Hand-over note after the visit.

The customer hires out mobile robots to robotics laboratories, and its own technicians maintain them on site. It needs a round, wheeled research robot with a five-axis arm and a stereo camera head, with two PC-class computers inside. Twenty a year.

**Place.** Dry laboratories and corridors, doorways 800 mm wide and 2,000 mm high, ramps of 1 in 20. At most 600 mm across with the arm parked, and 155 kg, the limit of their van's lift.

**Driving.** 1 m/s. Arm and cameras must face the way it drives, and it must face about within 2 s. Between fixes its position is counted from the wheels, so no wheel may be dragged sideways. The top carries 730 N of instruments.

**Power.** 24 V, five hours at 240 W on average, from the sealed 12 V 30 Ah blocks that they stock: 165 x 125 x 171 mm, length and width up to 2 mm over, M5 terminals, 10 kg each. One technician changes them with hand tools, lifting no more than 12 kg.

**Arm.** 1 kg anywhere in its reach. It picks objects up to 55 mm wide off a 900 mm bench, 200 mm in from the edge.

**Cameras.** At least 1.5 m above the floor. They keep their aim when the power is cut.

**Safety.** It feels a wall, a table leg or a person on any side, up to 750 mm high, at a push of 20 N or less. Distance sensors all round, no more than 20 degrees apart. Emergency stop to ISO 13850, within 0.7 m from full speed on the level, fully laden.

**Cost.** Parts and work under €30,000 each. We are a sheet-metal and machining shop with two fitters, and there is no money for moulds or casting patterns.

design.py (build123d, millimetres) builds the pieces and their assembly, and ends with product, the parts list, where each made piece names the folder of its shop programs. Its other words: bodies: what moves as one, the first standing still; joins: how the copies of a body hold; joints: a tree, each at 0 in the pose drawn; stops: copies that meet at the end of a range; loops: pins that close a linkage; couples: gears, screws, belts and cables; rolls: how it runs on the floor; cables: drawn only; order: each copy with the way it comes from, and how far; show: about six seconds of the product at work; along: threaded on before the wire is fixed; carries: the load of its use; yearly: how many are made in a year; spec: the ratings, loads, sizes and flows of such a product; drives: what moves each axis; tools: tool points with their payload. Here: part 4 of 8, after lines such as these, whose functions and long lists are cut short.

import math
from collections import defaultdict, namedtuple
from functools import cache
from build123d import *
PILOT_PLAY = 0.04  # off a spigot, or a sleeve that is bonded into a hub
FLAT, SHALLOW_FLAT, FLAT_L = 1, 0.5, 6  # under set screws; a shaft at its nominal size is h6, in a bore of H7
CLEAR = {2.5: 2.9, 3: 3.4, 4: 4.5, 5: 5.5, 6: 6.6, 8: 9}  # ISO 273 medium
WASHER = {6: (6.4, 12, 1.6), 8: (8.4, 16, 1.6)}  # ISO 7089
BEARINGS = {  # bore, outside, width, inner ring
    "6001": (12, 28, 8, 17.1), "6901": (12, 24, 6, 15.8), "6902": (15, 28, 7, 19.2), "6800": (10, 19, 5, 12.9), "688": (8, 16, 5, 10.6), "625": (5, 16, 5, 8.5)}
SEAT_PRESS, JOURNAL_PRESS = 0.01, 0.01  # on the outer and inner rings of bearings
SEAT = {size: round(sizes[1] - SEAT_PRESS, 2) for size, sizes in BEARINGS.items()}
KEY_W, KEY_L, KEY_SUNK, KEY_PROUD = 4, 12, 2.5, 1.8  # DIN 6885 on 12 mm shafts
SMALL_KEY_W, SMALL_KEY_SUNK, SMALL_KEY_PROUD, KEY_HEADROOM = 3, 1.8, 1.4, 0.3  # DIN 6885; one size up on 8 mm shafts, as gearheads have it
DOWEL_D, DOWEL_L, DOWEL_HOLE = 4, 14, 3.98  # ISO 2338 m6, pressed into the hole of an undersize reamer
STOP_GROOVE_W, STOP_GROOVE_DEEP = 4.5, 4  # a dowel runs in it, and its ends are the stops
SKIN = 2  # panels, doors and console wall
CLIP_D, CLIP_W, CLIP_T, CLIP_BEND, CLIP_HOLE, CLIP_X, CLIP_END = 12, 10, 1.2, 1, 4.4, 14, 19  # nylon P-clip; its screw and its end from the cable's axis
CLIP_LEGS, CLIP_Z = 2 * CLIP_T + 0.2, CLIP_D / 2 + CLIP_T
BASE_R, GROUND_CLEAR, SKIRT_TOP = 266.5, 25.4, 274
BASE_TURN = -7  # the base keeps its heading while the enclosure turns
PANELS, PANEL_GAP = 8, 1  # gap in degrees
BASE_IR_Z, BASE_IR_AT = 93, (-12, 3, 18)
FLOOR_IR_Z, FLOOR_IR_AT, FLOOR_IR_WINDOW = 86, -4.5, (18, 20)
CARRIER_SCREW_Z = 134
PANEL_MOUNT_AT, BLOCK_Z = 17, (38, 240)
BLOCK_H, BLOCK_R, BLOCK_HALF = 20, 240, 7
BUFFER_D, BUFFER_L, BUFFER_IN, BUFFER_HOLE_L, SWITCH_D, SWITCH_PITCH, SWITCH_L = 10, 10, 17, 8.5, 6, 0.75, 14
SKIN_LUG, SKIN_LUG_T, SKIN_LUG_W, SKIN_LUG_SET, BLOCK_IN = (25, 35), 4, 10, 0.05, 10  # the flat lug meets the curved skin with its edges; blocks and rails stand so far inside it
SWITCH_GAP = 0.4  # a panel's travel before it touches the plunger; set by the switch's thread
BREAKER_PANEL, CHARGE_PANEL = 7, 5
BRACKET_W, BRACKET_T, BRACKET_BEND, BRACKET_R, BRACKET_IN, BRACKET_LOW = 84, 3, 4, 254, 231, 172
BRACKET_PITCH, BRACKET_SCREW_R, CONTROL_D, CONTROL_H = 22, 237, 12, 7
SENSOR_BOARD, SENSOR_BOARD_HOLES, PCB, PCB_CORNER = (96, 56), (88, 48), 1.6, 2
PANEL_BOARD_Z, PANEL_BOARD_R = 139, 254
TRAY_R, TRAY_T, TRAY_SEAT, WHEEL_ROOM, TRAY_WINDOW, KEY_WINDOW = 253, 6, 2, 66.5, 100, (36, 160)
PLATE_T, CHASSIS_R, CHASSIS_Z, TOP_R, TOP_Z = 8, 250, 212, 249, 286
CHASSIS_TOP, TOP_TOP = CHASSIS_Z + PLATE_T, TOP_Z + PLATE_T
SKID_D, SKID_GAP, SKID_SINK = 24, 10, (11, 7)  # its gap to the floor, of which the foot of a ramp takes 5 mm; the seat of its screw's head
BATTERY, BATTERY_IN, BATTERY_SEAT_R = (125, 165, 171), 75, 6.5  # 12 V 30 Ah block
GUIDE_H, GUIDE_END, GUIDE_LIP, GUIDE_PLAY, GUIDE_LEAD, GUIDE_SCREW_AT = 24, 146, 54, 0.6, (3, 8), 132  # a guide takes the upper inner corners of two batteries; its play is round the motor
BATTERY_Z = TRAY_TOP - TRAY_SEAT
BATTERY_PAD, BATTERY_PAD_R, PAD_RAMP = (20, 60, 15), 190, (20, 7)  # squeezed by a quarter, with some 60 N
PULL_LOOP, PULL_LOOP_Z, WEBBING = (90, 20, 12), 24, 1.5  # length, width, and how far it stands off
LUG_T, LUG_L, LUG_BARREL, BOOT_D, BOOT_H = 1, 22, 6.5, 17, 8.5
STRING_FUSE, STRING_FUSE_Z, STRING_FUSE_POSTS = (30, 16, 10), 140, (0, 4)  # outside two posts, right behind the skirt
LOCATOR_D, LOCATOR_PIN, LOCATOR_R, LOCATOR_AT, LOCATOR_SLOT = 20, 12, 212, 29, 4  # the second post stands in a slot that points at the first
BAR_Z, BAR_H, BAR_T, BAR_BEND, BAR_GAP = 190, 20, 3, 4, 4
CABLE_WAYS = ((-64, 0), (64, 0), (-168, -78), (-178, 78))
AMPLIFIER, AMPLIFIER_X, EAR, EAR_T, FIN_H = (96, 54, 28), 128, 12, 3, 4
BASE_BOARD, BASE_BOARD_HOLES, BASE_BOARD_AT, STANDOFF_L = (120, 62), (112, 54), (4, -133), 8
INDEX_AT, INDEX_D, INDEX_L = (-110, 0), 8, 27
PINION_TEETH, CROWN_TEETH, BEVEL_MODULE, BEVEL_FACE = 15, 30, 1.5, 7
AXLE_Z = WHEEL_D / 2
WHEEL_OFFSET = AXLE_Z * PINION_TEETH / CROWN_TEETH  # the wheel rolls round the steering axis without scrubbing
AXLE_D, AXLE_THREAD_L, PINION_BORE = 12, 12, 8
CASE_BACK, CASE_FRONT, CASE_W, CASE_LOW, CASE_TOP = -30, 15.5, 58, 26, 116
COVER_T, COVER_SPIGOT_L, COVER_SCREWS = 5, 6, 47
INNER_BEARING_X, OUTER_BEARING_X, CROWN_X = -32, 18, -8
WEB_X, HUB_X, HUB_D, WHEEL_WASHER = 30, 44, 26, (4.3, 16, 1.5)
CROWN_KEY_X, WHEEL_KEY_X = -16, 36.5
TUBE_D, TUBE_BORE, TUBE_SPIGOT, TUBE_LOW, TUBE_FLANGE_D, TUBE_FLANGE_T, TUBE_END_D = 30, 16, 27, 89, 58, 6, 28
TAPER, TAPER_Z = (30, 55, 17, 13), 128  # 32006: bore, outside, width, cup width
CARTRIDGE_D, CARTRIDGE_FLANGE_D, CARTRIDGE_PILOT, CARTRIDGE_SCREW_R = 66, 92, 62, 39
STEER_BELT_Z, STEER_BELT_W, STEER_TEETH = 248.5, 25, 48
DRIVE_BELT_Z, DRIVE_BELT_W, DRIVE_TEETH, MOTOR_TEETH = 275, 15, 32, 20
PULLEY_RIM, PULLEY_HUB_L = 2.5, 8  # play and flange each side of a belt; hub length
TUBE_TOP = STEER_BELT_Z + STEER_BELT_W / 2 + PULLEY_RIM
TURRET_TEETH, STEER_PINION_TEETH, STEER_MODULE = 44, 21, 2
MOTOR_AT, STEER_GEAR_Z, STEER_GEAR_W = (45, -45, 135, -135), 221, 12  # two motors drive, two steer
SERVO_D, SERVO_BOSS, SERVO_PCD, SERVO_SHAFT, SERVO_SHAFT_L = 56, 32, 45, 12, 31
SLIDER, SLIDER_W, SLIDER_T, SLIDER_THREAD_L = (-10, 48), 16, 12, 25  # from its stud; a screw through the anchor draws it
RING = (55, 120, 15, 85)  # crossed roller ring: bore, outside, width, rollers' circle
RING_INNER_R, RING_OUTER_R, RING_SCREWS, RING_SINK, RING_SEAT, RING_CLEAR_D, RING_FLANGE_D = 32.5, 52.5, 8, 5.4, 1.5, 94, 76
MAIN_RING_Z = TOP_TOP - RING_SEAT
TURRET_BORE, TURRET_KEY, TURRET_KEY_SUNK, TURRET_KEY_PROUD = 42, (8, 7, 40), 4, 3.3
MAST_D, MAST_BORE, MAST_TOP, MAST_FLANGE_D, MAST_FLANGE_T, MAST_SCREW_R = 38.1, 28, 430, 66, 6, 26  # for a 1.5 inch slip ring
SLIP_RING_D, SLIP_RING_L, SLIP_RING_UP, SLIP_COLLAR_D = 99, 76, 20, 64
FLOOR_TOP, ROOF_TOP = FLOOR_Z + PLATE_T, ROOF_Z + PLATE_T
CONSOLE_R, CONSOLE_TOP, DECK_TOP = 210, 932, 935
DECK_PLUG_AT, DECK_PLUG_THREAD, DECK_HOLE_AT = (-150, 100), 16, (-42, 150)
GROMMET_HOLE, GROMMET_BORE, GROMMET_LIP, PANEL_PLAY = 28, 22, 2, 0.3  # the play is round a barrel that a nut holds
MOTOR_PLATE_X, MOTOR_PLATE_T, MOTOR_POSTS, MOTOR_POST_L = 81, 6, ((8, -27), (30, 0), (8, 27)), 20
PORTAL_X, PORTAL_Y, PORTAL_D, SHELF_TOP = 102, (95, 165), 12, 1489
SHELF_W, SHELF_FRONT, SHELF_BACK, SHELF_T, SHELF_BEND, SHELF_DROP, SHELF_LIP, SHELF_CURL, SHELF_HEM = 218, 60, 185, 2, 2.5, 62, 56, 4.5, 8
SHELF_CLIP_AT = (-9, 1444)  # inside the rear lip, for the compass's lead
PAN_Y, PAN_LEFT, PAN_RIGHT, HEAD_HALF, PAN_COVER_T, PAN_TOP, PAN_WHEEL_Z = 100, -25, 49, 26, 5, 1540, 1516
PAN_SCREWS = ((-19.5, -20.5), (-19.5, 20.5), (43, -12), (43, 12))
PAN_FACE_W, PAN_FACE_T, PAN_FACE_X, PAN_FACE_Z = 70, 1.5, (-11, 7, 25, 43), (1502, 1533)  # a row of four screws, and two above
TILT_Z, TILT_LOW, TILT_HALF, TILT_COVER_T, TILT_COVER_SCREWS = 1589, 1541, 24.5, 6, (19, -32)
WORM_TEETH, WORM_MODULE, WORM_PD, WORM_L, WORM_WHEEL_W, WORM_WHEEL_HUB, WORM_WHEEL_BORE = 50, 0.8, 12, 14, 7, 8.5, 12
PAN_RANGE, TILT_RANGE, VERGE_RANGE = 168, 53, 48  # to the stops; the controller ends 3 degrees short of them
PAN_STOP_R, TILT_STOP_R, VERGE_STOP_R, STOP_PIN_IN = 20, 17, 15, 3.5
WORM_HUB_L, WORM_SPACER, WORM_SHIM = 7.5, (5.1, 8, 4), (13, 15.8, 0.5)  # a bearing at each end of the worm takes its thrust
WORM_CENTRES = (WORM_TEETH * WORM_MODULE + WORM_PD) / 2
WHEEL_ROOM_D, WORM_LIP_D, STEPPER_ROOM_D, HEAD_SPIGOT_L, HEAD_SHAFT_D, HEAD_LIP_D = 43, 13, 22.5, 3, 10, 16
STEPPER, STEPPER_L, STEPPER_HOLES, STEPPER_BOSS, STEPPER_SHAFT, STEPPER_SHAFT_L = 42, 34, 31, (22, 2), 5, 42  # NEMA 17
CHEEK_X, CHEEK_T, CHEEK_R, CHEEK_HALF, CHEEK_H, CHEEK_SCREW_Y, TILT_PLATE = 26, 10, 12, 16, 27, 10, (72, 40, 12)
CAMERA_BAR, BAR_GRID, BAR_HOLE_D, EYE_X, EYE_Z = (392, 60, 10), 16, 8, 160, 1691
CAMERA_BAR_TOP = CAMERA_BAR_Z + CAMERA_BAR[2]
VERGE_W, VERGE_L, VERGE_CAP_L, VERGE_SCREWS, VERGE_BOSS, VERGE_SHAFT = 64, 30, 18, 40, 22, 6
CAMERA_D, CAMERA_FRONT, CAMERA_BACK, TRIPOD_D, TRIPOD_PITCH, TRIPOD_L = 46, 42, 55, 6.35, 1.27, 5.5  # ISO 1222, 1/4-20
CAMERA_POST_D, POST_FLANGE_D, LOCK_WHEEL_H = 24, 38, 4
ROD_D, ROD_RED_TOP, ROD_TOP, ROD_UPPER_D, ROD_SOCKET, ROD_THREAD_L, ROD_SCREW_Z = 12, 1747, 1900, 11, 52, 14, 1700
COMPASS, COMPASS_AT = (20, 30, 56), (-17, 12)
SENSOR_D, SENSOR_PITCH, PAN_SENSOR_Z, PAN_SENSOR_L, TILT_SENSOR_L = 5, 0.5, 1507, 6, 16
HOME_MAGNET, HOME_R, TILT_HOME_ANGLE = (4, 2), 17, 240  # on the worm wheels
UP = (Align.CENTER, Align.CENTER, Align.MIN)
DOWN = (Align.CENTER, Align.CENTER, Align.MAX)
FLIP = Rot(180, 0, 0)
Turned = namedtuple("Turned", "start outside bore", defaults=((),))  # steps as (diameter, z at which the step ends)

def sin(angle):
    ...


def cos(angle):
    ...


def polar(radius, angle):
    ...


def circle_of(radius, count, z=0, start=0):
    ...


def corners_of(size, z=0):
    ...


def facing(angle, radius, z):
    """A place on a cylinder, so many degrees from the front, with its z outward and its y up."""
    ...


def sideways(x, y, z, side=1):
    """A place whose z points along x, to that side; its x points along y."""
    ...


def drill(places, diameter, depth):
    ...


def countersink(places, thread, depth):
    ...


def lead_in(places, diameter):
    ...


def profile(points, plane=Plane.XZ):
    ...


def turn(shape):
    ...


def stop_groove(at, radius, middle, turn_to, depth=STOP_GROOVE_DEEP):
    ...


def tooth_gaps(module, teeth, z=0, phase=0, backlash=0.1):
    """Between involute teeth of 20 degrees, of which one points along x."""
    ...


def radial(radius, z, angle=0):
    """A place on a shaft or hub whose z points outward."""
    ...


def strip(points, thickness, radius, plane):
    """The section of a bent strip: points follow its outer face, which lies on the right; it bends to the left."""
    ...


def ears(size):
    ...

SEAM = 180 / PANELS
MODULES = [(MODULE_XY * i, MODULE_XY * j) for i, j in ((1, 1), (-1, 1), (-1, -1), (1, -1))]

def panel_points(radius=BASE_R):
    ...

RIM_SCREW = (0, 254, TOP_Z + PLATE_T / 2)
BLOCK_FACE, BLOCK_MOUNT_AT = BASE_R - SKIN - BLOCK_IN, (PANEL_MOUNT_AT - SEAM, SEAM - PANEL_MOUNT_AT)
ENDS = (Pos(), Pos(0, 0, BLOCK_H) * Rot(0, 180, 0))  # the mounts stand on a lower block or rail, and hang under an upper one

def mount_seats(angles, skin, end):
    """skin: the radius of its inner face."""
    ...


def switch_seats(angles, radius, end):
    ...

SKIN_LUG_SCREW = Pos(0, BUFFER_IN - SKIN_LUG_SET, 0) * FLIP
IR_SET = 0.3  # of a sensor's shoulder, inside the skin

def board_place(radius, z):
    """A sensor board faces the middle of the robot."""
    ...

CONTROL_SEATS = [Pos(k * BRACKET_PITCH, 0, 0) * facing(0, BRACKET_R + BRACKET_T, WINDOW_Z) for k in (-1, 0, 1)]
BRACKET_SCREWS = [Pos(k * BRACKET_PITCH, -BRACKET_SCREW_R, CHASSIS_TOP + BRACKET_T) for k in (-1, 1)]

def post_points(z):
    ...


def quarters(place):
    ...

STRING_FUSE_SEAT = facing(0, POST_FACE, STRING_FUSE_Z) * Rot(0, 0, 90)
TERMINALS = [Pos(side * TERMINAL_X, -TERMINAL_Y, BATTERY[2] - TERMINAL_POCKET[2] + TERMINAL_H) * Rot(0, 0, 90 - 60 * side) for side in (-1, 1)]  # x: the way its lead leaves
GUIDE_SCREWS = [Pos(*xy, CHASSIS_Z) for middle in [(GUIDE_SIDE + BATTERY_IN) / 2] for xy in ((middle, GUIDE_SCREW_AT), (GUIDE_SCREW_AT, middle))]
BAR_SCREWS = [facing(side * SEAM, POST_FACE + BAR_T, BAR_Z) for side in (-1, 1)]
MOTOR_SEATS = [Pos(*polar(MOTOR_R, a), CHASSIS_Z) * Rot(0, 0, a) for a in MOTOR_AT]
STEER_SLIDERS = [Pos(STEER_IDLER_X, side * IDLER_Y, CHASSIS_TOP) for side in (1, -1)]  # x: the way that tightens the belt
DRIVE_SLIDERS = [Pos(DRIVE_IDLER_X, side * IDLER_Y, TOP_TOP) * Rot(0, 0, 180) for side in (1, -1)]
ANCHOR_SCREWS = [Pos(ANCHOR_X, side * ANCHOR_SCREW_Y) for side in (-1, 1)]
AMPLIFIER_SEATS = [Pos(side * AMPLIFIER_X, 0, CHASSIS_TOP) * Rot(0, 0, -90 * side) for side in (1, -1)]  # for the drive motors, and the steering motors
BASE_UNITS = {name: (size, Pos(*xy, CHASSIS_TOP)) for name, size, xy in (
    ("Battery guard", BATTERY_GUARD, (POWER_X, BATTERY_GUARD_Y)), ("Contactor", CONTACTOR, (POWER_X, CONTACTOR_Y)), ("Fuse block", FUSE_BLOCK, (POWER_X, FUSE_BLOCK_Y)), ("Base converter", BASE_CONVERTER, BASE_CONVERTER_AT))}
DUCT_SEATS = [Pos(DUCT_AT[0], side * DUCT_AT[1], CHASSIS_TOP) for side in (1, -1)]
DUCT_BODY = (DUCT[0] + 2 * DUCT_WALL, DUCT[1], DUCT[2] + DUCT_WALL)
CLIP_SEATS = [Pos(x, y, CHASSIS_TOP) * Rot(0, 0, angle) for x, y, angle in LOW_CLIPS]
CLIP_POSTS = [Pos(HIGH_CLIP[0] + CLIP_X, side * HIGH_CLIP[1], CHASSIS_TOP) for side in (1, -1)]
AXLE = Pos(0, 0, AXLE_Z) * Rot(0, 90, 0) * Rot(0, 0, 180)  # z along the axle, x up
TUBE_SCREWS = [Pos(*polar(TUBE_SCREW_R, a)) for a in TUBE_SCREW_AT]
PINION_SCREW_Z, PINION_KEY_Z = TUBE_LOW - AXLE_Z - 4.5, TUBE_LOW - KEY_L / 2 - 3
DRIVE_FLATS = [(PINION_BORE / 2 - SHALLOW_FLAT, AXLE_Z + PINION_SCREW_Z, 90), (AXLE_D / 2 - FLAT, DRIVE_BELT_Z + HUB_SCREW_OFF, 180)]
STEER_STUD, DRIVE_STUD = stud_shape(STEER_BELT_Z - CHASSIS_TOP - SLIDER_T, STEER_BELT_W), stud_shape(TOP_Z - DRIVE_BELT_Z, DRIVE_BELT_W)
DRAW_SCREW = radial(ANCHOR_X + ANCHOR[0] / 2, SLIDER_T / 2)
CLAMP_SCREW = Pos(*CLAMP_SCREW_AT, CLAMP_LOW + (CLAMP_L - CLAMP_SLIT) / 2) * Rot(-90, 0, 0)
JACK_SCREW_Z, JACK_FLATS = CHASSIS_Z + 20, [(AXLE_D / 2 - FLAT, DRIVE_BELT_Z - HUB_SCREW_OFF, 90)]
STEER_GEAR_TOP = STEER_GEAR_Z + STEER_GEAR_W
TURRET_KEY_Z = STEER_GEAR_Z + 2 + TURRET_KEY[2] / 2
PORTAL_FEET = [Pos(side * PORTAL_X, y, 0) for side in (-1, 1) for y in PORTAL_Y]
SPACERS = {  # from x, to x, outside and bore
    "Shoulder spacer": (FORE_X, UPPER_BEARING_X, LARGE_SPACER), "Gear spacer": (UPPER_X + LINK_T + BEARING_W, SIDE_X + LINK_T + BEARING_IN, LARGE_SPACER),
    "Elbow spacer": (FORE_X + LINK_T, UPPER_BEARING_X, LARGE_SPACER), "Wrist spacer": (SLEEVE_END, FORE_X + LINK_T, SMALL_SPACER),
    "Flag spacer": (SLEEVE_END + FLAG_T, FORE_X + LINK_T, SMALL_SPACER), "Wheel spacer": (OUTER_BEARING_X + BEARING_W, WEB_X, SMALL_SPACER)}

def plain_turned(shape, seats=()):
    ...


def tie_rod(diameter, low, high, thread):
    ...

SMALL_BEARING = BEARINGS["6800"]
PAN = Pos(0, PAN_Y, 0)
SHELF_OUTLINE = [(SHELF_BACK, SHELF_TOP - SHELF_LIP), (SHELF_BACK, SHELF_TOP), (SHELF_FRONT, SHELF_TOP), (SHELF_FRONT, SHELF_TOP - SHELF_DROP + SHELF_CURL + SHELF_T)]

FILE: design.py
SHELF_CLIP = Pos(SHELF_CLIP_AT[0], 0, 0) * facing(0, SHELF_T - SHELF_BACK, SHELF_CLIP_AT[1])


@cache
def make_portal_post():
    return tie_rod(PORTAL_D, DECK_TOP, SHELF_TOP - SHELF_T, 6)


@cache
def make_shelf():
    turn_z, outer = SHELF_OUTLINE[-1][1], SHELF_CURL + SHELF_T
    with BuildPart() as shelf:
        extrude(strip(SHELF_OUTLINE, SHELF_T, SHELF_BEND, Plane.YZ), SHELF_W / 2, both=True)
        with BuildSketch(Plane.YZ):  # the apron's rolled edge
            with Locations((SHELF_FRONT + outer, turn_z)):
                Circle(outer)
                Circle(SHELF_CURL, mode=Mode.SUBTRACT)
                Rectangle(2 * outer, outer, align=(Align.CENTER, Align.MIN), mode=Mode.SUBTRACT)
            with Locations((SHELF_FRONT + 2 * outer, turn_z)):
                Rectangle(SHELF_T, SHELF_HEM, align=(Align.MAX, Align.MIN))
        extrude(amount=SHELF_W / 2, both=True)
        drill([at * Pos(0, 0, SHELF_TOP) for at in PORTAL_FEET], CLEAR[6], SHELF_T)
        drill([PAN * Pos(*xy, SHELF_TOP) for xy in PAN_SCREWS], CLEAR[4], SHELF_T)
        drill([Pos(*DECK_HOLE_AT, SHELF_TOP)], GROMMET_HOLE, SHELF_T)
        drill([SHELF_CLIP * Pos(CLIP_X, 0)], CLEAR[4], SHELF_T)
    return shelf.part


# ================================================================ pan-tilt unit
PAN_LOW = SHELF_TOP + PAN_COVER_T
PAN_MOTOR = Location(Plane((WORM_CENTRES, HEAD_HALF, PAN_WHEEL_Z), x_dir=(-1, 0, 0), z_dir=(0, -1, 0)))  # x toward the wheel, z along the worm
TILT_MOTOR = Location(Plane((HEAD_HALF, -WORM_CENTRES, 0), x_dir=(0, 1, 0), z_dir=(-1, 0, 0)))
STEPPER_SCREWS = corners_of((STEPPER_HOLES,) * 2)[1:3]
PAN_BEARING_Z = (PAN_LOW + HEAD_SPIGOT_L - SMALL_BEARING[2], PAN_TOP - 2 - SMALL_BEARING[2])
TILT_FACE = TILT_HALF - TILT_COVER_T
TILT_BEARING_Z = (2 - TILT_HALF, TILT_FACE - HEAD_SPIGOT_L)
PAN_STUB = 10


WORM_BEARING = BEARINGS["625"]
WORM_NEAR_Z, WORM_FAR_Z = STEPPER_BOSS[1] + WORM_SHIM[2], HEAD_HALF + WORM_L / 2 + WORM_SPACER[2]


def worm_room(motor, depth):
    """One bore takes both bearings, and the motor's boss shuts them in."""
    drill([motor * FLIP], WORM_BEARING[1], WORM_FAR_Z + WORM_BEARING[2])
    drill([motor * FLIP], WORM_LIP_D, depth)
    drill([motor * FLIP], STEPPER_ROOM_D, STEPPER_BOSS[1] + 0.1)
    drill([motor * at * FLIP for at in STEPPER_SCREWS], 3, 7.5)


def head_seat(mouth, room, seat, through):
    """From the open side: the wheel's room, the bearing's seat and its lip."""
    drill([mouth], WHEEL_ROOM_D, room)
    drill([mouth], SEAT["6800"], seat)
    drill([mouth], HEAD_LIP_D, through)
    lead_in([mouth], WHEEL_ROOM_D)


def cover_spigot(thickness):
    """On z = 0, with the second bearing's seat."""
    Cylinder((WHEEL_ROOM_D - PILOT_PLAY) / 2, HEAD_SPIGOT_L, align=UP)
    drill([Pos(0, 0, HEAD_SPIGOT_L)], SEAT["6800"], SMALL_BEARING[2])
    drill([Pos(0, 0, HEAD_SPIGOT_L)], HEAD_LIP_D, HEAD_SPIGOT_L + thickness)
    lead_in([Pos(0, 0, HEAD_SPIGOT_L)], SEAT["6800"])


def pan_outline(z):
    with BuildSketch(Plane.XY.offset(z)) as plan:
        with Locations(((PAN_LEFT + PAN_RIGHT) / 2, 0)):
            RectangleRounded(PAN_RIGHT - PAN_LEFT, 2 * HEAD_HALF, 2)
    return plan.sketch


PAN_SENSOR = sideways(PAN_LEFT, 0, PAN_SENSOR_Z, -1)
TILT_SENSOR_AT = polar(HOME_R, TILT_HOME_ANGLE)
TILT_SENSOR = Pos(*TILT_SENSOR_AT, -TILT_HALF) * FLIP
PAN_FACE = Pos((PAN_LEFT + PAN_RIGHT) / 2, 0, 0) * facing(0, HEAD_HALF, (PAN_LOW + PAN_TOP) / 2)
PAN_FACE_SCREWS = [Pos(x - PAN_FACE.position.X, z - PAN_FACE.position.Z) for z, row in zip(PAN_FACE_Z, (PAN_FACE_X, PAN_FACE_X[1::2])) for x in row]
PAN_GROOVE, TILT_GROOVE, VERGE_GROOVE = (PAN_STOP_R, 90, PAN_RANGE), (TILT_STOP_R, -90, TILT_RANGE), (VERGE_STOP_R, -90, VERGE_RANGE)


@cache
def make_pan_housing():
    with BuildPart() as housing:
        extrude(pan_outline(PAN_LOW), PAN_TOP - PAN_LOW)
        head_seat(Pos(0, 0, PAN_LOW) * FLIP, PAN_WHEEL_Z + 6 - PAN_LOW, PAN_TOP - 2 - PAN_LOW, PAN_TOP - PAN_LOW)
        worm_room(PAN_MOTOR, 2 * HEAD_HALF)
        stop_groove(Pos(0, 0, PAN_TOP), *PAN_GROOVE)
        drill([PAN_FACE * at for at in PAN_FACE_SCREWS], 3, 9)
        drill([Pos(*xy, PAN_LOW) * FLIP for xy in PAN_SCREWS], 4, 10)
        drill([PAN_SENSOR], SENSOR_D, PAN_SENSOR_L)
    return housing.part


@cache
def make_pan_face():  # shuts the worm's bore
    with BuildPart() as face:
        with BuildSketch():
            RectangleRounded(PAN_FACE_W, PAN_TOP - PAN_LOW, 1)
        extrude(amount=PAN_FACE_T)
        drill([at * Pos(0, 0, PAN_FACE_T) for at in PAN_FACE_SCREWS], CLEAR[3], PAN_FACE_T)
    return face.part


@cache
def make_pan_cover():
    with BuildPart() as cover:
        extrude(pan_outline(0), -PAN_COVER_T)
        cover_spigot(PAN_COVER_T)
        drill([Pos(*xy) for xy in PAN_SCREWS], CLEAR[4], PAN_COVER_T)
    return cover.part


def tilt_outline(z, down=-1):
    with BuildSketch(Plane.XY.offset(z)) as outline:
        Circle(HEAD_HALF)
        with Locations((0, down * (TILT_Z - TILT_LOW) / 2)):
            Rectangle(2 * HEAD_HALF, TILT_Z - TILT_LOW)
    return outline.sketch


TILT_FOOT_SCREW = Pos(-HEAD_HALF, TILT_LOW - TILT_Z + PAN_STUB / 2, 0) * Rot(0, -90, 0)


@cache
def make_tilt_housing():
    foot = Pos(0, TILT_LOW - TILT_Z, 0) * Rot(90, 0, 0)
    with BuildPart() as housing:
        extrude(tilt_outline(-TILT_HALF), TILT_HALF + TILT_FACE)
        head_seat(Pos(0, 0, TILT_FACE), TILT_FACE + 6, TILT_FACE - TILT_BEARING_Z[0], TILT_FACE + TILT_HALF)
        worm_room(TILT_MOTOR, STEPPER_SHAFT_L + 2)
        stop_groove(Pos(0, 0, -TILT_HALF) * FLIP, *TILT_GROOVE)
        drill([Pos(PAN_STOP_R, 0, 0) * foot], DOWEL_HOLE, DOWEL_L - STOP_PIN_IN + 1)
        drill([Pos(side * TILT_COVER_SCREWS[0], TILT_COVER_SCREWS[1], TILT_FACE) for side in (-1, 1)], 3, 7.5)
        drill([foot], HEAD_SHAFT_D, PAN_STUB)
        lead_in([foot], HEAD_SHAFT_D)
        drill([TILT_FOOT_SCREW], 6, HEAD_HALF)
        drill([TILT_SENSOR], SENSOR_D, TILT_HALF - 6)
    return housing.part


@cache
def make_tilt_cover():
    with BuildPart() as cover:
        extrude(tilt_outline(0, 1), -TILT_COVER_T)
        cover_spigot(TILT_COVER_T)
        countersink([Pos(side * TILT_COVER_SCREWS[0], -TILT_COVER_SCREWS[1], -TILT_COVER_T) * FLIP for side in (-1, 1)], 3, TILT_COVER_T)
    return cover.part


PAN_SHAFT = Turned(PAN_BEARING_Z[0], [(HEAD_SHAFT_D + JOURNAL_PRESS, PAN_LOW + HEAD_SPIGOT_L), (WORM_WHEEL_BORE, PAN_WHEEL_Z + WORM_WHEEL_W / 2), (14, PAN_BEARING_Z[1] - 1), (12.6, PAN_BEARING_Z[1]), (HEAD_SHAFT_D, TILT_LOW + PAN_STUB)])
TILT_SHAFT = Turned(-CHEEK_X - CHEEK_T, [(HEAD_SHAFT_D, TILT_BEARING_Z[0] + SMALL_BEARING[2]), (12.6, TILT_BEARING_Z[0] + SMALL_BEARING[2] + 1), (14, -WORM_WHEEL_W / 2), (WORM_WHEEL_BORE, TILT_BEARING_Z[1]), (HEAD_SHAFT_D, CHEEK_X + CHEEK_T)])
WHEEL_SCREW_Z, WHEEL_FLAT_R, HEAD_FLAT_R = (WORM_WHEEL_W + WORM_WHEEL_HUB) / 2, WORM_WHEEL_BORE / 2 - FLAT, HEAD_SHAFT_D / 2 - FLAT
PAN_FLATS = [(WHEEL_FLAT_R, PAN_WHEEL_Z - WHEEL_SCREW_Z, 270), (HEAD_FLAT_R, TILT_LOW + PAN_STUB / 2, 270)]
TILT_FLATS = [(WHEEL_FLAT_R, WHEEL_SCREW_Z, 180), *[(HEAD_FLAT_R, side * (CHEEK_X + CHEEK_T / 2), 180) for side in (-1, 1)]]


@cache
def make_pan_shaft():
    return plain_turned(PAN_SHAFT, PAN_FLATS)


@cache
def make_tilt_shaft():
    return plain_turned(TILT_SHAFT, TILT_FLATS)


WORM_LEAD = math.pi * WORM_MODULE


@cache
def make_worm():
    pitch, half = WORM_PD / 2, WORM_LEAD / 4
    flank = lambda r: half + (r - pitch) * sin(20) / cos(20)
    root, out = pitch - 1.25 * WORM_MODULE, pitch + 1.2 * WORM_MODULE
    turn_of_groove = Solid.sweep(profile([(root, -flank(root)), (out, -flank(out)), (out, flank(out)), (root, flank(root))]).face(), Wire([Edge.make_helix(WORM_LEAD, WORM_LEAD, pitch)]), is_frenet=True)
    with BuildPart() as worm:
        Cylinder(pitch + WORM_MODULE, WORM_L, rotation=(0, 0, 30))
        for k in range(-4, 4):
            add(turn_of_groove.moved(Pos(0, 0, k * WORM_LEAD)), mode=Mode.SUBTRACT)
        with Locations((0, 0, -WORM_L / 2)):
            Cylinder(pitch, WORM_HUB_L, align=DOWN)
        Cylinder(STEPPER_SHAFT / 2, 4 * WORM_L, mode=Mode.SUBTRACT)
        drill([radial(pitch, -(WORM_L + WORM_HUB_L) / 2, 180)], 3, pitch)
    return worm.part


@cache
def make_worm_wheel():
    twist = math.degrees(WORM_WHEEL_W / 2 * WORM_LEAD / (math.pi * WORM_PD) / (WORM_TEETH * WORM_MODULE / 2))
    with BuildSketch() as section:
        Circle(WORM_MODULE * (WORM_TEETH / 2 + 1))
        add(tooth_gaps(WORM_MODULE, WORM_TEETH, backlash=0.05), mode=Mode.SUBTRACT)
    with BuildPart() as wheel:
        loft([Pos(0, 0, side * WORM_WHEEL_W / 2) * Rot(0, 0, side * twist) * section.sketch for side in (-1, 1)], ruled=True)
        Cylinder(10, WORM_WHEEL_W / 2 + WORM_WHEEL_HUB, align=UP)
        Cylinder(WORM_WHEEL_BORE / 2, 40, mode=Mode.SUBTRACT)
        drill([radial(10, WHEEL_SCREW_Z)], 4, 10)
    return wheel.part


@cache
def make_stepper():
    with BuildPart() as motor:
        Box(STEPPER, STEPPER, STEPPER_L, align=DOWN)
        chamfer(motor.edges().filter_by(Axis.Z), 4)
        turn(Turned(-1, [STEPPER_BOSS]))
        drill([Pos(0, 0, 2)], STEPPER_SHAFT + 0.1, 10)
        drill(STEPPER_SCREWS, CLEAR[3], STEPPER_L)  # two of its tie bolts give way to the fixing screws
    return motor.part


@cache
def make_cheek():
    with BuildPart() as cheek:
        with BuildSketch():
            Circle(CHEEK_R)
            Polygon((CHEEK_R, 0), (CHEEK_R, 6), (CHEEK_HALF, CHEEK_H - 10), (CHEEK_HALF, CHEEK_H), (-CHEEK_HALF, CHEEK_H), (-CHEEK_HALF, CHEEK_H - 10), (-CHEEK_R, 6), (-CHEEK_R, 0), align=None)
        extrude(amount=CHEEK_T / 2, both=True)
        drill([Pos(0, 0, CHEEK_T / 2)], HEAD_SHAFT_D, CHEEK_T)
        drill([radial(CHEEK_R, 0, 180)], 5, CHEEK_R)
        drill([Pos(0, TILT_STOP_R, CHEEK_T / 2)], DOWEL_HOLE, CHEEK_T)
        drill([Pos(side * CHEEK_SCREW_Y, CHEEK_H, 0) * Rot(-90, 0, 0) for side in (-1, 1)], 4, 11)
    return cheek.part


def cheek_screws(z):
    return corners_of((2 * CHEEK_X + CHEEK_T, 2 * CHEEK_SCREW_Y), z)


@cache
def make_tilt_plate():
    with BuildPart() as plate:
        with BuildSketch():
            RectangleRounded(*TILT_PLATE[:2], 6)
        extrude(amount=TILT_PLATE[2])
        drill(cheek_screws(TILT_PLATE[2]), CLEAR[4], TILT_PLATE[2])
    return plate.part


# ================================================================ camera bar
EYES = [Pos(side * EYE_X, 0, 0) for side in (-1, 1)]


@cache
def make_camera_bar():
    top = Pos(0, 0, CAMERA_BAR[2])
    with BuildPart() as bar:
        with BuildSketch():
            RectangleRounded(*CAMERA_BAR[:2], 3)
            with Locations((-5.5 * BAR_GRID + 4, 0), (5.5 * BAR_GRID - 4, 0)), GridLocations(BAR_GRID, BAR_GRID, 5, 3):
                Circle(BAR_HOLE_D / 2, mode=Mode.SUBTRACT)
        extrude(amount=CAMERA_BAR[2])
        drill([at * top for at in EYES], VERGE_BOSS, CAMERA_BAR[2])
        drill([at * Pos(0, VERGE_STOP_R) * top for at in EYES], DOWEL_HOLE, CAMERA_BAR[2])
        drill([at * p * top for at in EYES for p in corners_of((VERGE_SCREWS,) * 2)] + cheek_screws(CAMERA_BAR[2]), CLEAR[4], CAMERA_BAR[2])
        countersink([FLIP, Pos(*COMPASS_AT) * FLIP], 5, CAMERA_BAR[2])
    return bar.part


@cache
def make_vergence_gearbox():
    with BuildPart() as box:
        with BuildSketch():
            RegularPolygon(VERGE_W / 2, 8, major_radius=False, rotation=22.5)
        extrude(amount=-VERGE_L)
        Cylinder((VERGE_BOSS - PILOT_PLAY) / 2, 2, align=UP)
        drill([Pos(0, 0, 2)], VERGE_SHAFT + 0.1, 10)
        drill(corners_of((VERGE_SCREWS,) * 2), 4, 9)
    return box.part


@cache
def make_vergence_motor():
    with BuildPart() as motor:
        with BuildSketch(Plane.XY.offset(-VERGE_L)):
            RegularPolygon(VERGE_W / 2, 8, major_radius=False, rotation=22.5)
        extrude(amount=-VERGE_CAP_L)
        chamfer(motor.edges().group_by(Axis.Z)[0], 2)
    return motor.part


CAMERA_SEAT = EYE_Z - CAMERA_D / 2 - CAMERA_BAR_TOP
POST_SOCKET, POST_SCREW_Z = 16, 11
POST_THREAD_Z = CAMERA_SEAT - LOCK_WHEEL_H
CAMERA_POST = Turned(1, [(POST_FLANGE_D, 1 + STOP_GROOVE_DEEP), (CAMERA_POST_D, POST_THREAD_Z - 2), (4.6, POST_THREAD_Z), (TRIPOD_D, CAMERA_SEAT + TRIPOD_L + 1)], [(VERGE_SHAFT, POST_SOCKET), (0, CAMERA_SEAT + TRIPOD_L + 1)])


@cache
def make_camera_post():
    with BuildPart() as post:
        turn(CAMERA_POST)
        drill([radial(CAMERA_POST_D / 2, POST_SCREW_Z)], 4, CAMERA_POST_D / 2)
        stop_groove(Pos(0, 0, CAMERA_POST.start) * FLIP, *VERGE_GROOVE)  # the camera homes against its end
    return post.part


@cache
def make_camera():
    radius = CAMERA_D / 2
    with BuildPart() as camera:  # z is the line of sight
        revolve(profile([(0, -CAMERA_BACK), (radius - 8, -CAMERA_BACK), (radius - 3, 5 - CAMERA_BACK), (radius - 3, 12), (radius, 15), (radius, CAMERA_FRONT - 3), (radius - 3, CAMERA_FRONT), (15, CAMERA_FRONT), (12, CAMERA_FRONT - 5), (0, CAMERA_FRONT - 5)]), Axis.Z)
        with Locations(facing(0, radius, 0)):
            Cylinder(12, 8, align=DOWN)
        drill([facing(0, radius, 0)], TRIPOD_D, TRIPOD_L + 2.5)
    return camera.part


@cache
def make_camera_lens():
    with BuildPart() as lens:
        with BuildSketch(Plane.XZ):
            with BuildLine():
                Polyline((0, CAMERA_FRONT - 2), (0, CAMERA_FRONT - 5), (11.5, CAMERA_FRONT - 5))
                RadiusArc((11.5, CAMERA_FRONT - 5), (0, CAMERA_FRONT - 2), -24)
            make_face()
        revolve(axis=Axis.Z)
    return lens.part


ROD_PLUG_D, ROD_RED_L = 9, ROD_RED_TOP - CAMERA_BAR_TOP
ROD_FOOT = Turned(0, [(ROD_D, ROD_RED_L)], [(0, ROD_RED_L - ROD_SOCKET - 1), (ROD_PLUG_D, ROD_RED_L)])
ROD_TIP = Turned(ROD_RED_L - ROD_SOCKET, [(ROD_PLUG_D - PILOT_PLAY, ROD_RED_L), (ROD_UPPER_D, ROD_TOP - CAMERA_BAR_TOP)])
ROD_SCREW = radial(ROD_D / 2, ROD_SCREW_Z - CAMERA_BAR_TOP, 180)


@cache
def make_rod_foot():
    with BuildPart() as foot:
        turn(ROD_FOOT)
        drill([FLIP], 5, ROD_THREAD_L)
        drill([ROD_SCREW], CLEAR[3], ROD_D / 2)
    return foot.part


@cache
def make_rod_tip():
    with BuildPart() as tip:
        turn(ROD_TIP)
        drill([ROD_SCREW], 3, ROD_D)
    return tip.part


@cache
def make_compass():
    with BuildPart() as compass:
        with BuildSketch(Plane.XZ) as outline:
            Polygon((-COMPASS[0] / 2, 0), (COMPASS[0] / 2, 0), (COMPASS[0] / 2, COMPASS[2]), (-1, COMPASS[2]), (-COMPASS[0] / 2, 22), align=None)
            fillet(outline.vertices().group_by(Axis.Y)[-1], 4)
        extrude(amount=COMPASS[1] / 2, both=True)
        drill([FLIP], 5, 14)
    return compass.part


# ================================================================ where every copy goes, and in which order
PLACES, BODIES, JOINS, JOINTS, COUPLES, STOPS, LOOPS = defaultdict(list), defaultdict(list, base=[]), [], [], [], [], []
ABOVE, BELOW, RIGHT, LEFT, FRONT, BEHIND = (0, 0, 1), (0, 0, -1), (1, 0, 0), (-1, 0, 0), (0, -1, 0), (0, 1, 0)
HERE = Pos()
SKIN_SCREW, SET_SCREW = "Skin screw M3x%d, thread lock", "Set screw M%dx%d, thread lock"


def up(z):
    return Pos(0, 0, z)


def spin(angle):
    return Rot(0, 0, angle)


def point(at):
    return [round(v, 3) for v in at.position]


def heading(at, way=ABOVE):
    return [round(v, 5) for v in (at * Pos(*way)).position - at.position]


def join(kind, first, others):
    JOINS.extend([first, other, kind] for other in others)


def hinge(name, on, moves, at, **more):
    JOINTS.append({"name": name, "type": "hinge", "on": on, "moves": moves, "at": point(at), "axis": heading(at), **more})


def stops(joint, reach, *between):
    STOPS.extend({"joint": joint, "at": side * reach, "between": list(between)} for side in (-1, 1))


def couple(follows, drive, follower, driver, **how):
    COUPLES.append({"follows": follows, "drive": drive, "between": [follower, driver], **how})


def meshed(angle, teeth, pinion_teeth):
    """How far a pinion is turned, on a seat that points away from its gear, so many degrees on from one of the gear's teeth."""
    return spin(180 - 180 / pinion_teeth + angle % (360 / teeth) * teeth / pinion_teeth)


class Group:
    """What is built up on the bench, step by step, and then fitted as one."""

    def __init__(self, name, body, frame, steps):
        self.name, self.body, self.frame, self.steps = name, body, frame, steps

    def copy(self, piece, at, body=None):
        PLACES[piece].append(self.frame * at)
        BODIES[body or self.body].append(f"{piece}-{len(PLACES[piece])}")
        return BODIES[body or self.body][-1]

    def step(self, copies, way, travel):
        self.steps.append({"put": copies, "from": way, "travel": travel} if self.steps else {"put": copies})

    def put(self, piece, *places, way=ABOVE, travel=60, body=None, **joins):
        """Copies of a piece; each comes that way in its own frame. Those that come the same way share a step."""
        copies, ways = [self.copy(piece, at, body) for at in places or [HERE]], defaultdict(list)
        for copy, at in zip(copies, places or [HERE]):
            ways[tuple(heading(self.frame * at, way))].append(copy)
        for world_way, together in ways.items():
            self.step(together, list(world_way), travel)
        for kind, other in joins.items():
            join(kind, other, copies)
        return copies if len(copies) > 1 else copies[0]

    def unit(self, parts, at, way=ABOVE, travel=60, turned=HERE):
        """The parts of one bought unit, each with its body; the last may stand turned."""
        copies = [self.copy(piece, at * turned if piece == [*parts][-1] else at, body) for piece, body in parts.items()]
        self.step(copies, heading(self.frame * at, way), travel)
        return copies

    def bearing(self, size, at, shaft, housing, way=ABOVE, travel=60):
        """shaft and housing: the copy that each ring is pressed to, if any, and its body."""
        rings = self.unit({f"Bearing {size} inner ring": shaft[1], f"Bearing {size} outer ring": housing[1]}, at, way, travel)
        JOINS.extend([seat[0], ring, "press"] for seat, ring in zip((shaft, housing), rings) if seat[0])
        return rings

    def belt(self, piece, at=HERE, body=None):
        # An endless belt is laid over its pulleys while the frame round it is still open, and is tensioned later
        self.steps.append({"put": [self.copy(piece, at, body)], "in_place": "wound"})
        return self.steps[-1]["put"][0]

    def tie(self, piece, at, around):
        self.steps.append({"put": [self.copy(piece, at)], "in_place": "tied"})
        join("tie", around, self.steps[-1]["put"])

    def sub(self, name, at=HERE, body=None):
        return Group(name, body or self.body, self.frame * at, [])

    def within(self, at=HERE, body=None):
        """The same group, seen from another place."""
        return Group(self.name, body or self.body, self.frame * at, self.steps)

    def fit(self, group, way=ABOVE, travel=200, path=None, **how):
        self.steps.append({"group": group.name, "steps": group.steps})
        move = {"path": [heading(group.frame, leg) for leg in path]} if path else {"from": heading(group.frame, way), "travel": travel}
        self.steps.append({"put": [f"@{group.name}"], **move, **how})


def key_seat(diameter, z, sunk=KEY_SUNK):
    return radial(diameter / 2 - sunk, z)


def set_screw(group, size, tip, z, angle=0, at=HERE):
    """size: thread and length; tip: the radius on which it bears."""
    return group.put(SET_SCREW % size, at * radial(tip + size[1], z, angle), travel=size[1] + 10)


def gear_motor(group, kind, at, rotor, turned=HERE, travel=60):
    group.unit({f"{kind} gearhead": None, f"{kind} motor": None, f"{kind} encoder": None, f"{kind} motor shaft": rotor}, at, BELOW, travel, turned)
    hinge(rotor, group.body, rotor, group.frame * at)
    return group.within(at * turned, rotor)


def screwed_unit(group, piece, size, at, screw="Screw M4x10"):
    group.put(piece, at)
    group.put(screw, *[at * ear for ear in ears(size)])


def cable_clip(group, at, screw="Button screw M4x10"):
    group.put("Cable clip", at, travel=20)
    group.put(screw, at * Pos(CLIP_X, 0, CLIP_LEGS), travel=20)


def fit_board(group, piece, at):
    group.put(piece, at)
    group.put("Tapping screw 2.2", *[at * p for p in corners_of(SENSOR_BOARD_HOLES, PCB)])


BASE = spin(BASE_TURN)
ROBOT = Group("robot", "base", BASE, [])


# ---------------------------------------------------------------- wheel modules
def module_seat(k):
    """All wheels point the way the enclosure faces."""
    return Pos(*MODULES[k - 1]) * spin(-BASE_TURN)

def wheel_module(k):
    carrier, wheel, drive = f"wheel carrier {k}", f"wheel {k}", f"drive shaft {k}"
    module = ROBOT.sub(f"wheel module {k}", module_seat(k), carrier)
    case = module.put("Gear case")
    module.bearing("6001", AXLE * up(OUTER_BEARING_X), (None, wheel), (case, carrier), BELOW, 80)
    axle = module.sub(f"axle {k}", AXLE, wheel)
    shaft = axle.put("Axle")
    axle.put("Key", key_seat(AXLE_D, CROWN_KEY_X))
    crown = axle.put("Crown gear", Rot(180, 0, 0), travel=40)
    axle.bearing("6001", up(INNER_BEARING_X), (shaft, wheel), (None, carrier), BELOW)
    module.fit(axle, BELOW, 100)
    module.put("Case cover", AXLE * up(CASE_BACK), way=BELOW)
    module.put("Screw M4x12", *[AXLE * at * FLIP for at in corners_of((COVER_SCREWS,) * 2, CASE_BACK - COVER_T)])
    module.put("Wheel spacer", AXLE * up(SPACERS["Wheel spacer"][0]), body=wheel)
    module.put("Key", AXLE * key_seat(AXLE_D, WHEEL_KEY_X), travel=8, body=wheel)
    rim = module.sub(f"wheel and tyre {k}", AXLE, wheel)
    hub = rim.put("Wheel hub")
    rim.put("Tyre", up(WHEEL_OFFSET), glue=hub)
    module.fit(rim, ABOVE, 60)
    module.put("Wheel washer", AXLE * up(HUB_X), body=wheel)
    module.put("Wheel screw, thread lock", AXLE * up(HUB_X + WHEEL_WASHER[2]), body=wheel)
    column = module.sub(f"steering column {k}")
    tube = column.put("Steering tube")
    low = column.bearing("6901", up(TUBE_LOW), (None, drive), (tube, carrier), BELOW)
    shaft = column.put("Drive shaft", travel=220, body=drive, press=low[0])
    column.bearing("6901", up(TUBE_TOP - BEARINGS["6901"][2]), (shaft, drive), (tube, carrier))
    column.put("Pinion key", key_seat(PINION_BORE, PINION_KEY_Z, SMALL_KEY_SUNK), travel=8, body=drive)
    seat = column.within(up(AXLE_Z), drive)
    bevel = seat.put("Bevel pinion", way=BELOW)
    set_screw(seat, (4, 5), DRIVE_FLATS[0][0], PINION_SCREW_Z, 90)
    module.fit(column, ABOVE, 70)
    module.put("Screw M5x16", *[at * up(CASE_TOP + TUBE_FLANGE_T) for at in TUBE_SCREWS])
    lower = module.unit({"Taper cone": carrier, "Taper cup": "base"}, up(TAPER_Z + TAPER[2]) * FLIP, BELOW, 180)
    cartridge = module.put("Cartridge", spin(BASE_TURN), travel=180, body="base")
    upper = module.unit({"Taper cone": carrier, "Taper cup": "base"}, up(CHASSIS_Z - TAPER[2]), ABOVE, 110)
    join("press", cartridge, [lower[1], upper[1]])
    join("press", tube, [lower[0]])
    module.put("Lock nut", up(CHASSIS_Z), travel=90)
    ROBOT.fit(module, BELOW, 120)
    ROBOT.put("Screw M5x16", *[Pos(*MODULES[k - 1]) * at for at in circle_of(CARTRIDGE_SCREW_R, 4, CHASSIS_TOP)])
    hinge(f"steering {k}", "base", carrier, module.frame)
    hinge(wheel, carrier, wheel, module.frame * AXLE)
    hinge(drive, carrier, drive, module.frame)
    ratio = CROWN_TEETH / PINION_TEETH
    if k == 1:
        couple(drive, wheel, bevel, crown, ratio=ratio)
    else:
        couple(wheel, drive, crown, bevel, ratio=1 / ratio)


# ---------------------------------------------------------------- base
SEAMS = [spin(SEAM * (2 * k + 1)) for k in range(PANELS)]


def pulley_screw(group, size, tip, belt_width, at):
    set_screw(group, size, tip, -belt_width / 2 - PULLEY_RIM - PULLEY_HUB_L / 2, 90, at)


def idler(group, kind, at, stud_at, shape, width):
    """A slider, and a roller's stud on it or under its plate. The draw screw sets the belt's tension, and the stud's screw then clamps it."""
    name = f"{kind.lower()} idler {len(PLACES[f'{kind} idler stud']) + 1}"
    group.put("Idler anchor", at)
    group.put("Screw M4x18", *[at * screw * up(SLIDER_T) for screw in ANCHOR_SCREWS])
    group.put("Idler slider", at)
    group.put("Screw M5x35", at * DRAW_SCREW, travel=40)
    held = group.sub(name, at * stud_at)
    middle = up(shape.outside[1][1] - width / 2 - 1)
    stud = held.put(f"{kind} idler stud")
    core, _ = held.unit({f"{kind} idler core": None, f"{kind} idler roller": name}, middle)
    join("glue", stud, [core])
    group.fit(held, ABOVE, 60)
    seat = at * stud_at * up(-SLIDER_T - PLATE_T) * FLIP
    group.put("Washer M8", seat)
    group.put("Button screw M8x35", seat * up(WASHER[8][2]))
    hinge(name, "base", name, held.frame * middle)


def base_drives():
    ROBOT.put("Mast", way=BELOW, travel=230)
    ROBOT.put("Screw M4x12", *[at * FLIP for at in circle_of(MAST_SCREW_R, 4, CHASSIS_Z - MAST_FLANGE_T)])
    jacks = [gear_motor(ROBOT, "Drive", seat, f"drive motor {k}", travel=200) for k, seat in enumerate(MOTOR_SEATS[:2], 1)]
    pinions = [gear_motor(ROBOT, "Steering", seat, f"steering motor {k}", meshed(a + BASE_TURN, TURRET_TEETH, STEER_PINION_TEETH), 200) for k, seat, a in zip((1, 2), MOTOR_SEATS[2:], MOTOR_AT[2:])]
    ROBOT.put("Sunk screw M5x16", *[seat * at for seat in MOTOR_SEATS for at in circle_of(SERVO_PCD / 2, 4, PLATE_T, 45)])
    for shaft in (rotor.within(up(-CHASSIS_Z)) for rotor in pinions):
        shaft.put("Steering pinion")
        set_screw(shaft, (5, 6), SERVO_SHAFT / 2, STEER_GEAR_TOP + 5, 90)
    for shaft in (rotor.within(up(-CHASSIS_Z)) for rotor in jacks):
        shaft.put("Jack shaft")
        set_screw(shaft, (5, 6), SERVO_SHAFT / 2 - FLAT, JACK_SCREW_Z)
    for at in STEER_SLIDERS:
        idler(ROBOT, "Steering", at, up(SLIDER_T), STEER_STUD, STEER_BELT_W)
    for shaft in (rotor.within(up(-CHASSIS_Z)) for rotor in jacks):
        shaft.put("Motor pulley", up(DRIVE_BELT_Z))
        pulley_screw(shaft, (4, 6), JACK_FLATS[0][0], DRIVE_BELT_W, up(DRIVE_BELT_Z))
    for k in range(1, len(MODULES) + 1):
        tube, shaft = ROBOT.within(Pos(*MODULES[k - 1], STEER_BELT_Z) * spin(90 * k - 90), f"wheel carrier {k}"), ROBOT.within(module_seat(k), f"drive shaft {k}")
        tube.put("Steering pulley", travel=80, clamp=f"Steering tube-{k}")  # the wheels are aligned here
        tube.put("Screw M6x25", CLAMP_SCREW, travel=30)
        hub_up = up(DRIVE_BELT_Z) * spin(-90) * FLIP
        shaft.put("Drive pulley", hub_up, way=BELOW)
        pulley_screw(shaft, (5, 10), DRIVE_FLATS[1][0], DRIVE_BELT_W, hub_up)


def base_electrics():
    ROBOT.put("Chassis grommet", *[Pos(x, y, CHASSIS_TOP) for x, y in CABLE_WAYS])
    for seat in AMPLIFIER_SEATS:
        screwed_unit(ROBOT, "Servo amplifier", AMPLIFIER, seat)
    for piece, (size, seat) in BASE_UNITS.items():
        screwed_unit(ROBOT, piece, size, seat)
    for seat in DUCT_SEATS:
        screwed_unit(ROBOT, "Cable duct", DUCT_BODY, seat)
    ROBOT.put("Standoff M4", *CLIP_POSTS)
    for seat in CLIP_SEATS + [at * Pos(-CLIP_X, 0, MOTOR_POST_L) for at in CLIP_POSTS]:
        cable_clip(ROBOT, seat)
    corners = [Pos(*BASE_BOARD_AT) * at for at in corners_of(BASE_BOARD_HOLES, CHASSIS_TOP)]
    ROBOT.put("Standoff M3", *corners)
    ROBOT.put("Base board", Pos(*BASE_BOARD_AT, CHASSIS_TOP + STANDOFF_L))
    ROBOT.put("Button screw M3x6", *[at * up(STANDOFF_L + PCB) for at in corners])
    for panel, controls in ((BREAKER_PANEL, ("Key switch", "Breaker", "Pilot lamp")), (CHARGE_PANEL, ("Pilot lamp", "Charging socket", "Fuse holder"))):
        bracket = ROBOT.sub(f"switch bracket {panel}", spin(2 * SEAM * panel))
        bracket.put("Switch bracket")
        for piece, at in zip(controls, CONTROL_SEATS):
            bracket.put(piece, at)
            bracket.put("Control nut", at * up(-BRACKET_T) * FLIP)
        ROBOT.fit(bracket, FRONT, 80)
        ROBOT.put("Screw M4x10", *[spin(2 * SEAM * panel) * at for at in BRACKET_SCREWS])


def base_frame():
    ROBOT.put("Battery pad", *quarters(Pos(0, BATTERY_PAD_R, CHASSIS_Z) * FLIP), glue="Chassis plate-1")
    ROBOT.put("Battery guide", *quarters(HERE), way=BELOW, travel=200)
    ROBOT.put("Screw M4x30", *[at for screw in GUIDE_SCREWS for at in quarters(screw * up(-GUIDE_H) * FLIP)])
    tray = ROBOT.sub("tray")
    tray.put("Battery tray")
    tray.put("Lower post", *SEAMS)
    tray.put("Skid", *post_points(0), way=BELOW)
    tray.put("Screw M6x25", *[at * FLIP for at in post_points(SKID_GAP + SKID_SINK[1])])
    ROBOT.fit(tray, BELOW, 230)
    for k in STRING_FUSE_POSTS:
        screwed_unit(ROBOT, "Battery fuse", STRING_FUSE, SEAMS[k] * STRING_FUSE_SEAT)
    ROBOT.put("Upper post", *SEAMS)
    ROBOT.put("Locating post", *circle_of(LOCATOR_R, 2, 0, LOCATOR_AT), press="Chassis plate-1")
    belts = ROBOT.belt("Steering belt", up(STEER_BELT_Z)), ROBOT.belt("Drive belt", up(DRIVE_BELT_Z))
    for k, seat in enumerate(MOTOR_SEATS[:2], 1):
        inner, _ = ROBOT.bearing("6800", seat * up(TOP_Z - CHASSIS_Z), (None, f"drive motor {k}"), (None, "base"))
        join("glue", f"Jack shaft-{k}", [inner])  # it slides on to the shoulder, in a retaining compound that can be parted
    top = ROBOT.sub("top plate")
    top.put("Top plate")
    turret = top.sub("turret shaft", spin(-BASE_TURN), "turret")
    shaft = turret.put("Turret shaft")
    turret.unit({"Roller ring inner": "turret", "Roller ring outer": "base"}, up(MAIN_RING_Z), BELOW, 100, BASE)
    turret.put("Turret key", key_seat(RING[0], TURRET_KEY_Z, TURRET_KEY_SUNK))
    pulley = turret.put("Turret pulley", up(STEER_BELT_Z) * FLIP)
    pulley_screw(turret, (6, 6), RING[0] / 2, STEER_BELT_W, up(STEER_BELT_Z) * FLIP)
    gear = turret.put("Turret gear", way=BELOW, press=shaft)
    top.fit(turret, ABOVE, 100)
    top.put("Screw M5x16", *circle_of(RING_OUTER_R, RING_SCREWS, MAIN_RING_Z + RING[2] - RING_SINK, 22.5))
    for at in DRIVE_SLIDERS:
        idler(top, "Drive", at, up(-PLATE_T) * FLIP, DRIVE_STUD, DRIVE_BELT_W)
    top.put("Index sensor", Pos(*INDEX_AT, TOP_Z) * FLIP)
    ROBOT.fit(top, ABOVE, 220)  # with all idlers slack, the gear goes down through both belts in full view
    ROBOT.put("Screw M6x100", *post_points(TOP_TOP), travel=110)
    hinge("steering", "base", "turret", HERE)
    for k in range(1, len(MODULES) + 1):
        couple(f"steering {k}", "steering", f"Steering pulley-{k}", pulley, belt=belts[0])
        if k > 1:
            couple(f"drive shaft {k}", "drive shaft 1", f"Drive pulley-{k}", "Drive pulley-1", belt=belts[1])
    for k in (1, 2):
        couple(f"steering motor {k}", "steering", f"Steering pinion-{k}", gear, ratio=-TURRET_TEETH / STEER_PINION_TEETH)
        couple(f"drive motor {k}", "drive shaft 1", f"Motor pulley-{k}", "Drive pulley-1", belt=belts[1])


def bumper(group, angles, skin, end):
    """Switches, mounts and lugs go on a block or rail on the bench; the skin is screwed to the lugs from outside."""
    seats = mount_seats(angles, skin, end)
    lugs = [at * Pos(0, SKIN_LUG_SET - BUFFER_IN, BUFFER_L + SKIN_LUG_T) * Rot(0, 180, 0) for at in seats]
    group.put("Touch switch, thread lock", *switch_seats(angles, skin - SKIN_LUG_SET - SKIN_LUG_T - SWITCH_GAP, end), travel=30)
    group.put("Rubber buffer", *seats, travel=20)
    group.put("Skin lug", *lugs, way=BELOW, travel=40)
    group.put("Button screw M3x8", *[at * SKIN_LUG_SCREW for at in lugs], travel=20)


def skirt():
    for k, at in enumerate(quarters(HERE), 1):
        battery = ROBOT.sub(f"battery {k}", at * Pos(0, -BATTERY_IN, BATTERY_Z))
        block = battery.put("Battery")
        battery.put("Pull loop", Pos(0, -BATTERY[1], PULL_LOOP_Z) * Rot(90, 0, 0), glue=block)
        for terminal in TERMINALS:
            battery.put("Battery lug", terminal, travel=20)
            screw = battery.put("Terminal screw", terminal * up(LUG_T), travel=20)
            battery.put("Terminal boot", terminal, travel=20, press=screw)
        ROBOT.fit(battery, path=[(0, 0, TRAY_SEAT + 0.2), (0, -220, 0)])
        bar = ROBOT.sub(f"battery bar {k}", at)
        strap = bar.put("Battery bar")
        bar.put("Bar pad", facing(0, BATTERY_IN + BATTERY[1] + BAR_GAP, BAR_Z) * FLIP, glue=strap)
        ROBOT.fit(bar, FRONT, 60)
        ROBOT.put("Screw M4x12", *[at * screw for screw in BAR_SCREWS])
    for k, at in enumerate((seam * up(z) * end for seam in SEAMS for z, end in zip(BLOCK_Z, ENDS)), 1):
        block = ROBOT.sub(f"bumper block {k}", at)
        block.put("Bumper block")
        bumper(block, BLOCK_MOUNT_AT, BASE_R - SKIN, HERE)
        ROBOT.fit(block, FRONT, 60)
        ROBOT.put("Screw M4x16", at * facing(0, BLOCK_FACE, BLOCK_H / 2))
    for k in range(PANELS):
        at, inner = spin(2 * SEAM * k), BASE_R - SKIN - IR_SET
        panel = ROBOT.sub(f"panel {k + 1}", at)
        panel.put("Window panel" if k in (BREAKER_PANEL, CHARGE_PANEL) else "Base panel")
        carrier = panel.sub(f"panel sensors {k + 1}")
        carrier.put("Panel carrier")
        carrier.put("Infrared sensor", *[facing(a, inner, BASE_IR_Z) for a in BASE_IR_AT], travel=20)
        carrier.put("Floor sensor", facing(FLOOR_IR_AT, inner, FLOOR_IR_Z), travel=20)
        fit_board(carrier, "Panel board", board_place(PANEL_BOARD_R, PANEL_BOARD_Z))
        panel.fit(carrier, BEHIND, 60)
        panel.put("Tapping screw 2.2", facing(FLOOR_IR_AT, BASE_R, CARRIER_SCREW_Z))
        ROBOT.fit(panel, FRONT, 80)
        ROBOT.put(SKIN_SCREW % 6, *[at * p for p in panel_points()])
        ROBOT.put("Base rim", at, way=FRONT)
        ROBOT.put("Rim screw", at * facing(*RIM_SCREW))
    ROBOT.put("Charging plug", spin(2 * SEAM * CHARGE_PANEL) * CONTROL_SEATS[1] * up(CONTROL_H))


def base():
    ROBOT.put("Chassis plate")
    for k in range(1, len(MODULES) + 1):
        wheel_module(k)
    base_drives()
    base_electrics()
    base_frame()
    skirt()


# ---------------------------------------------------------------- enclosure
TURRET = ROBOT.within(spin(-BASE_TURN), "turret")
SLIP_RING_Z = FLOOR_TOP + SLIP_RING_UP
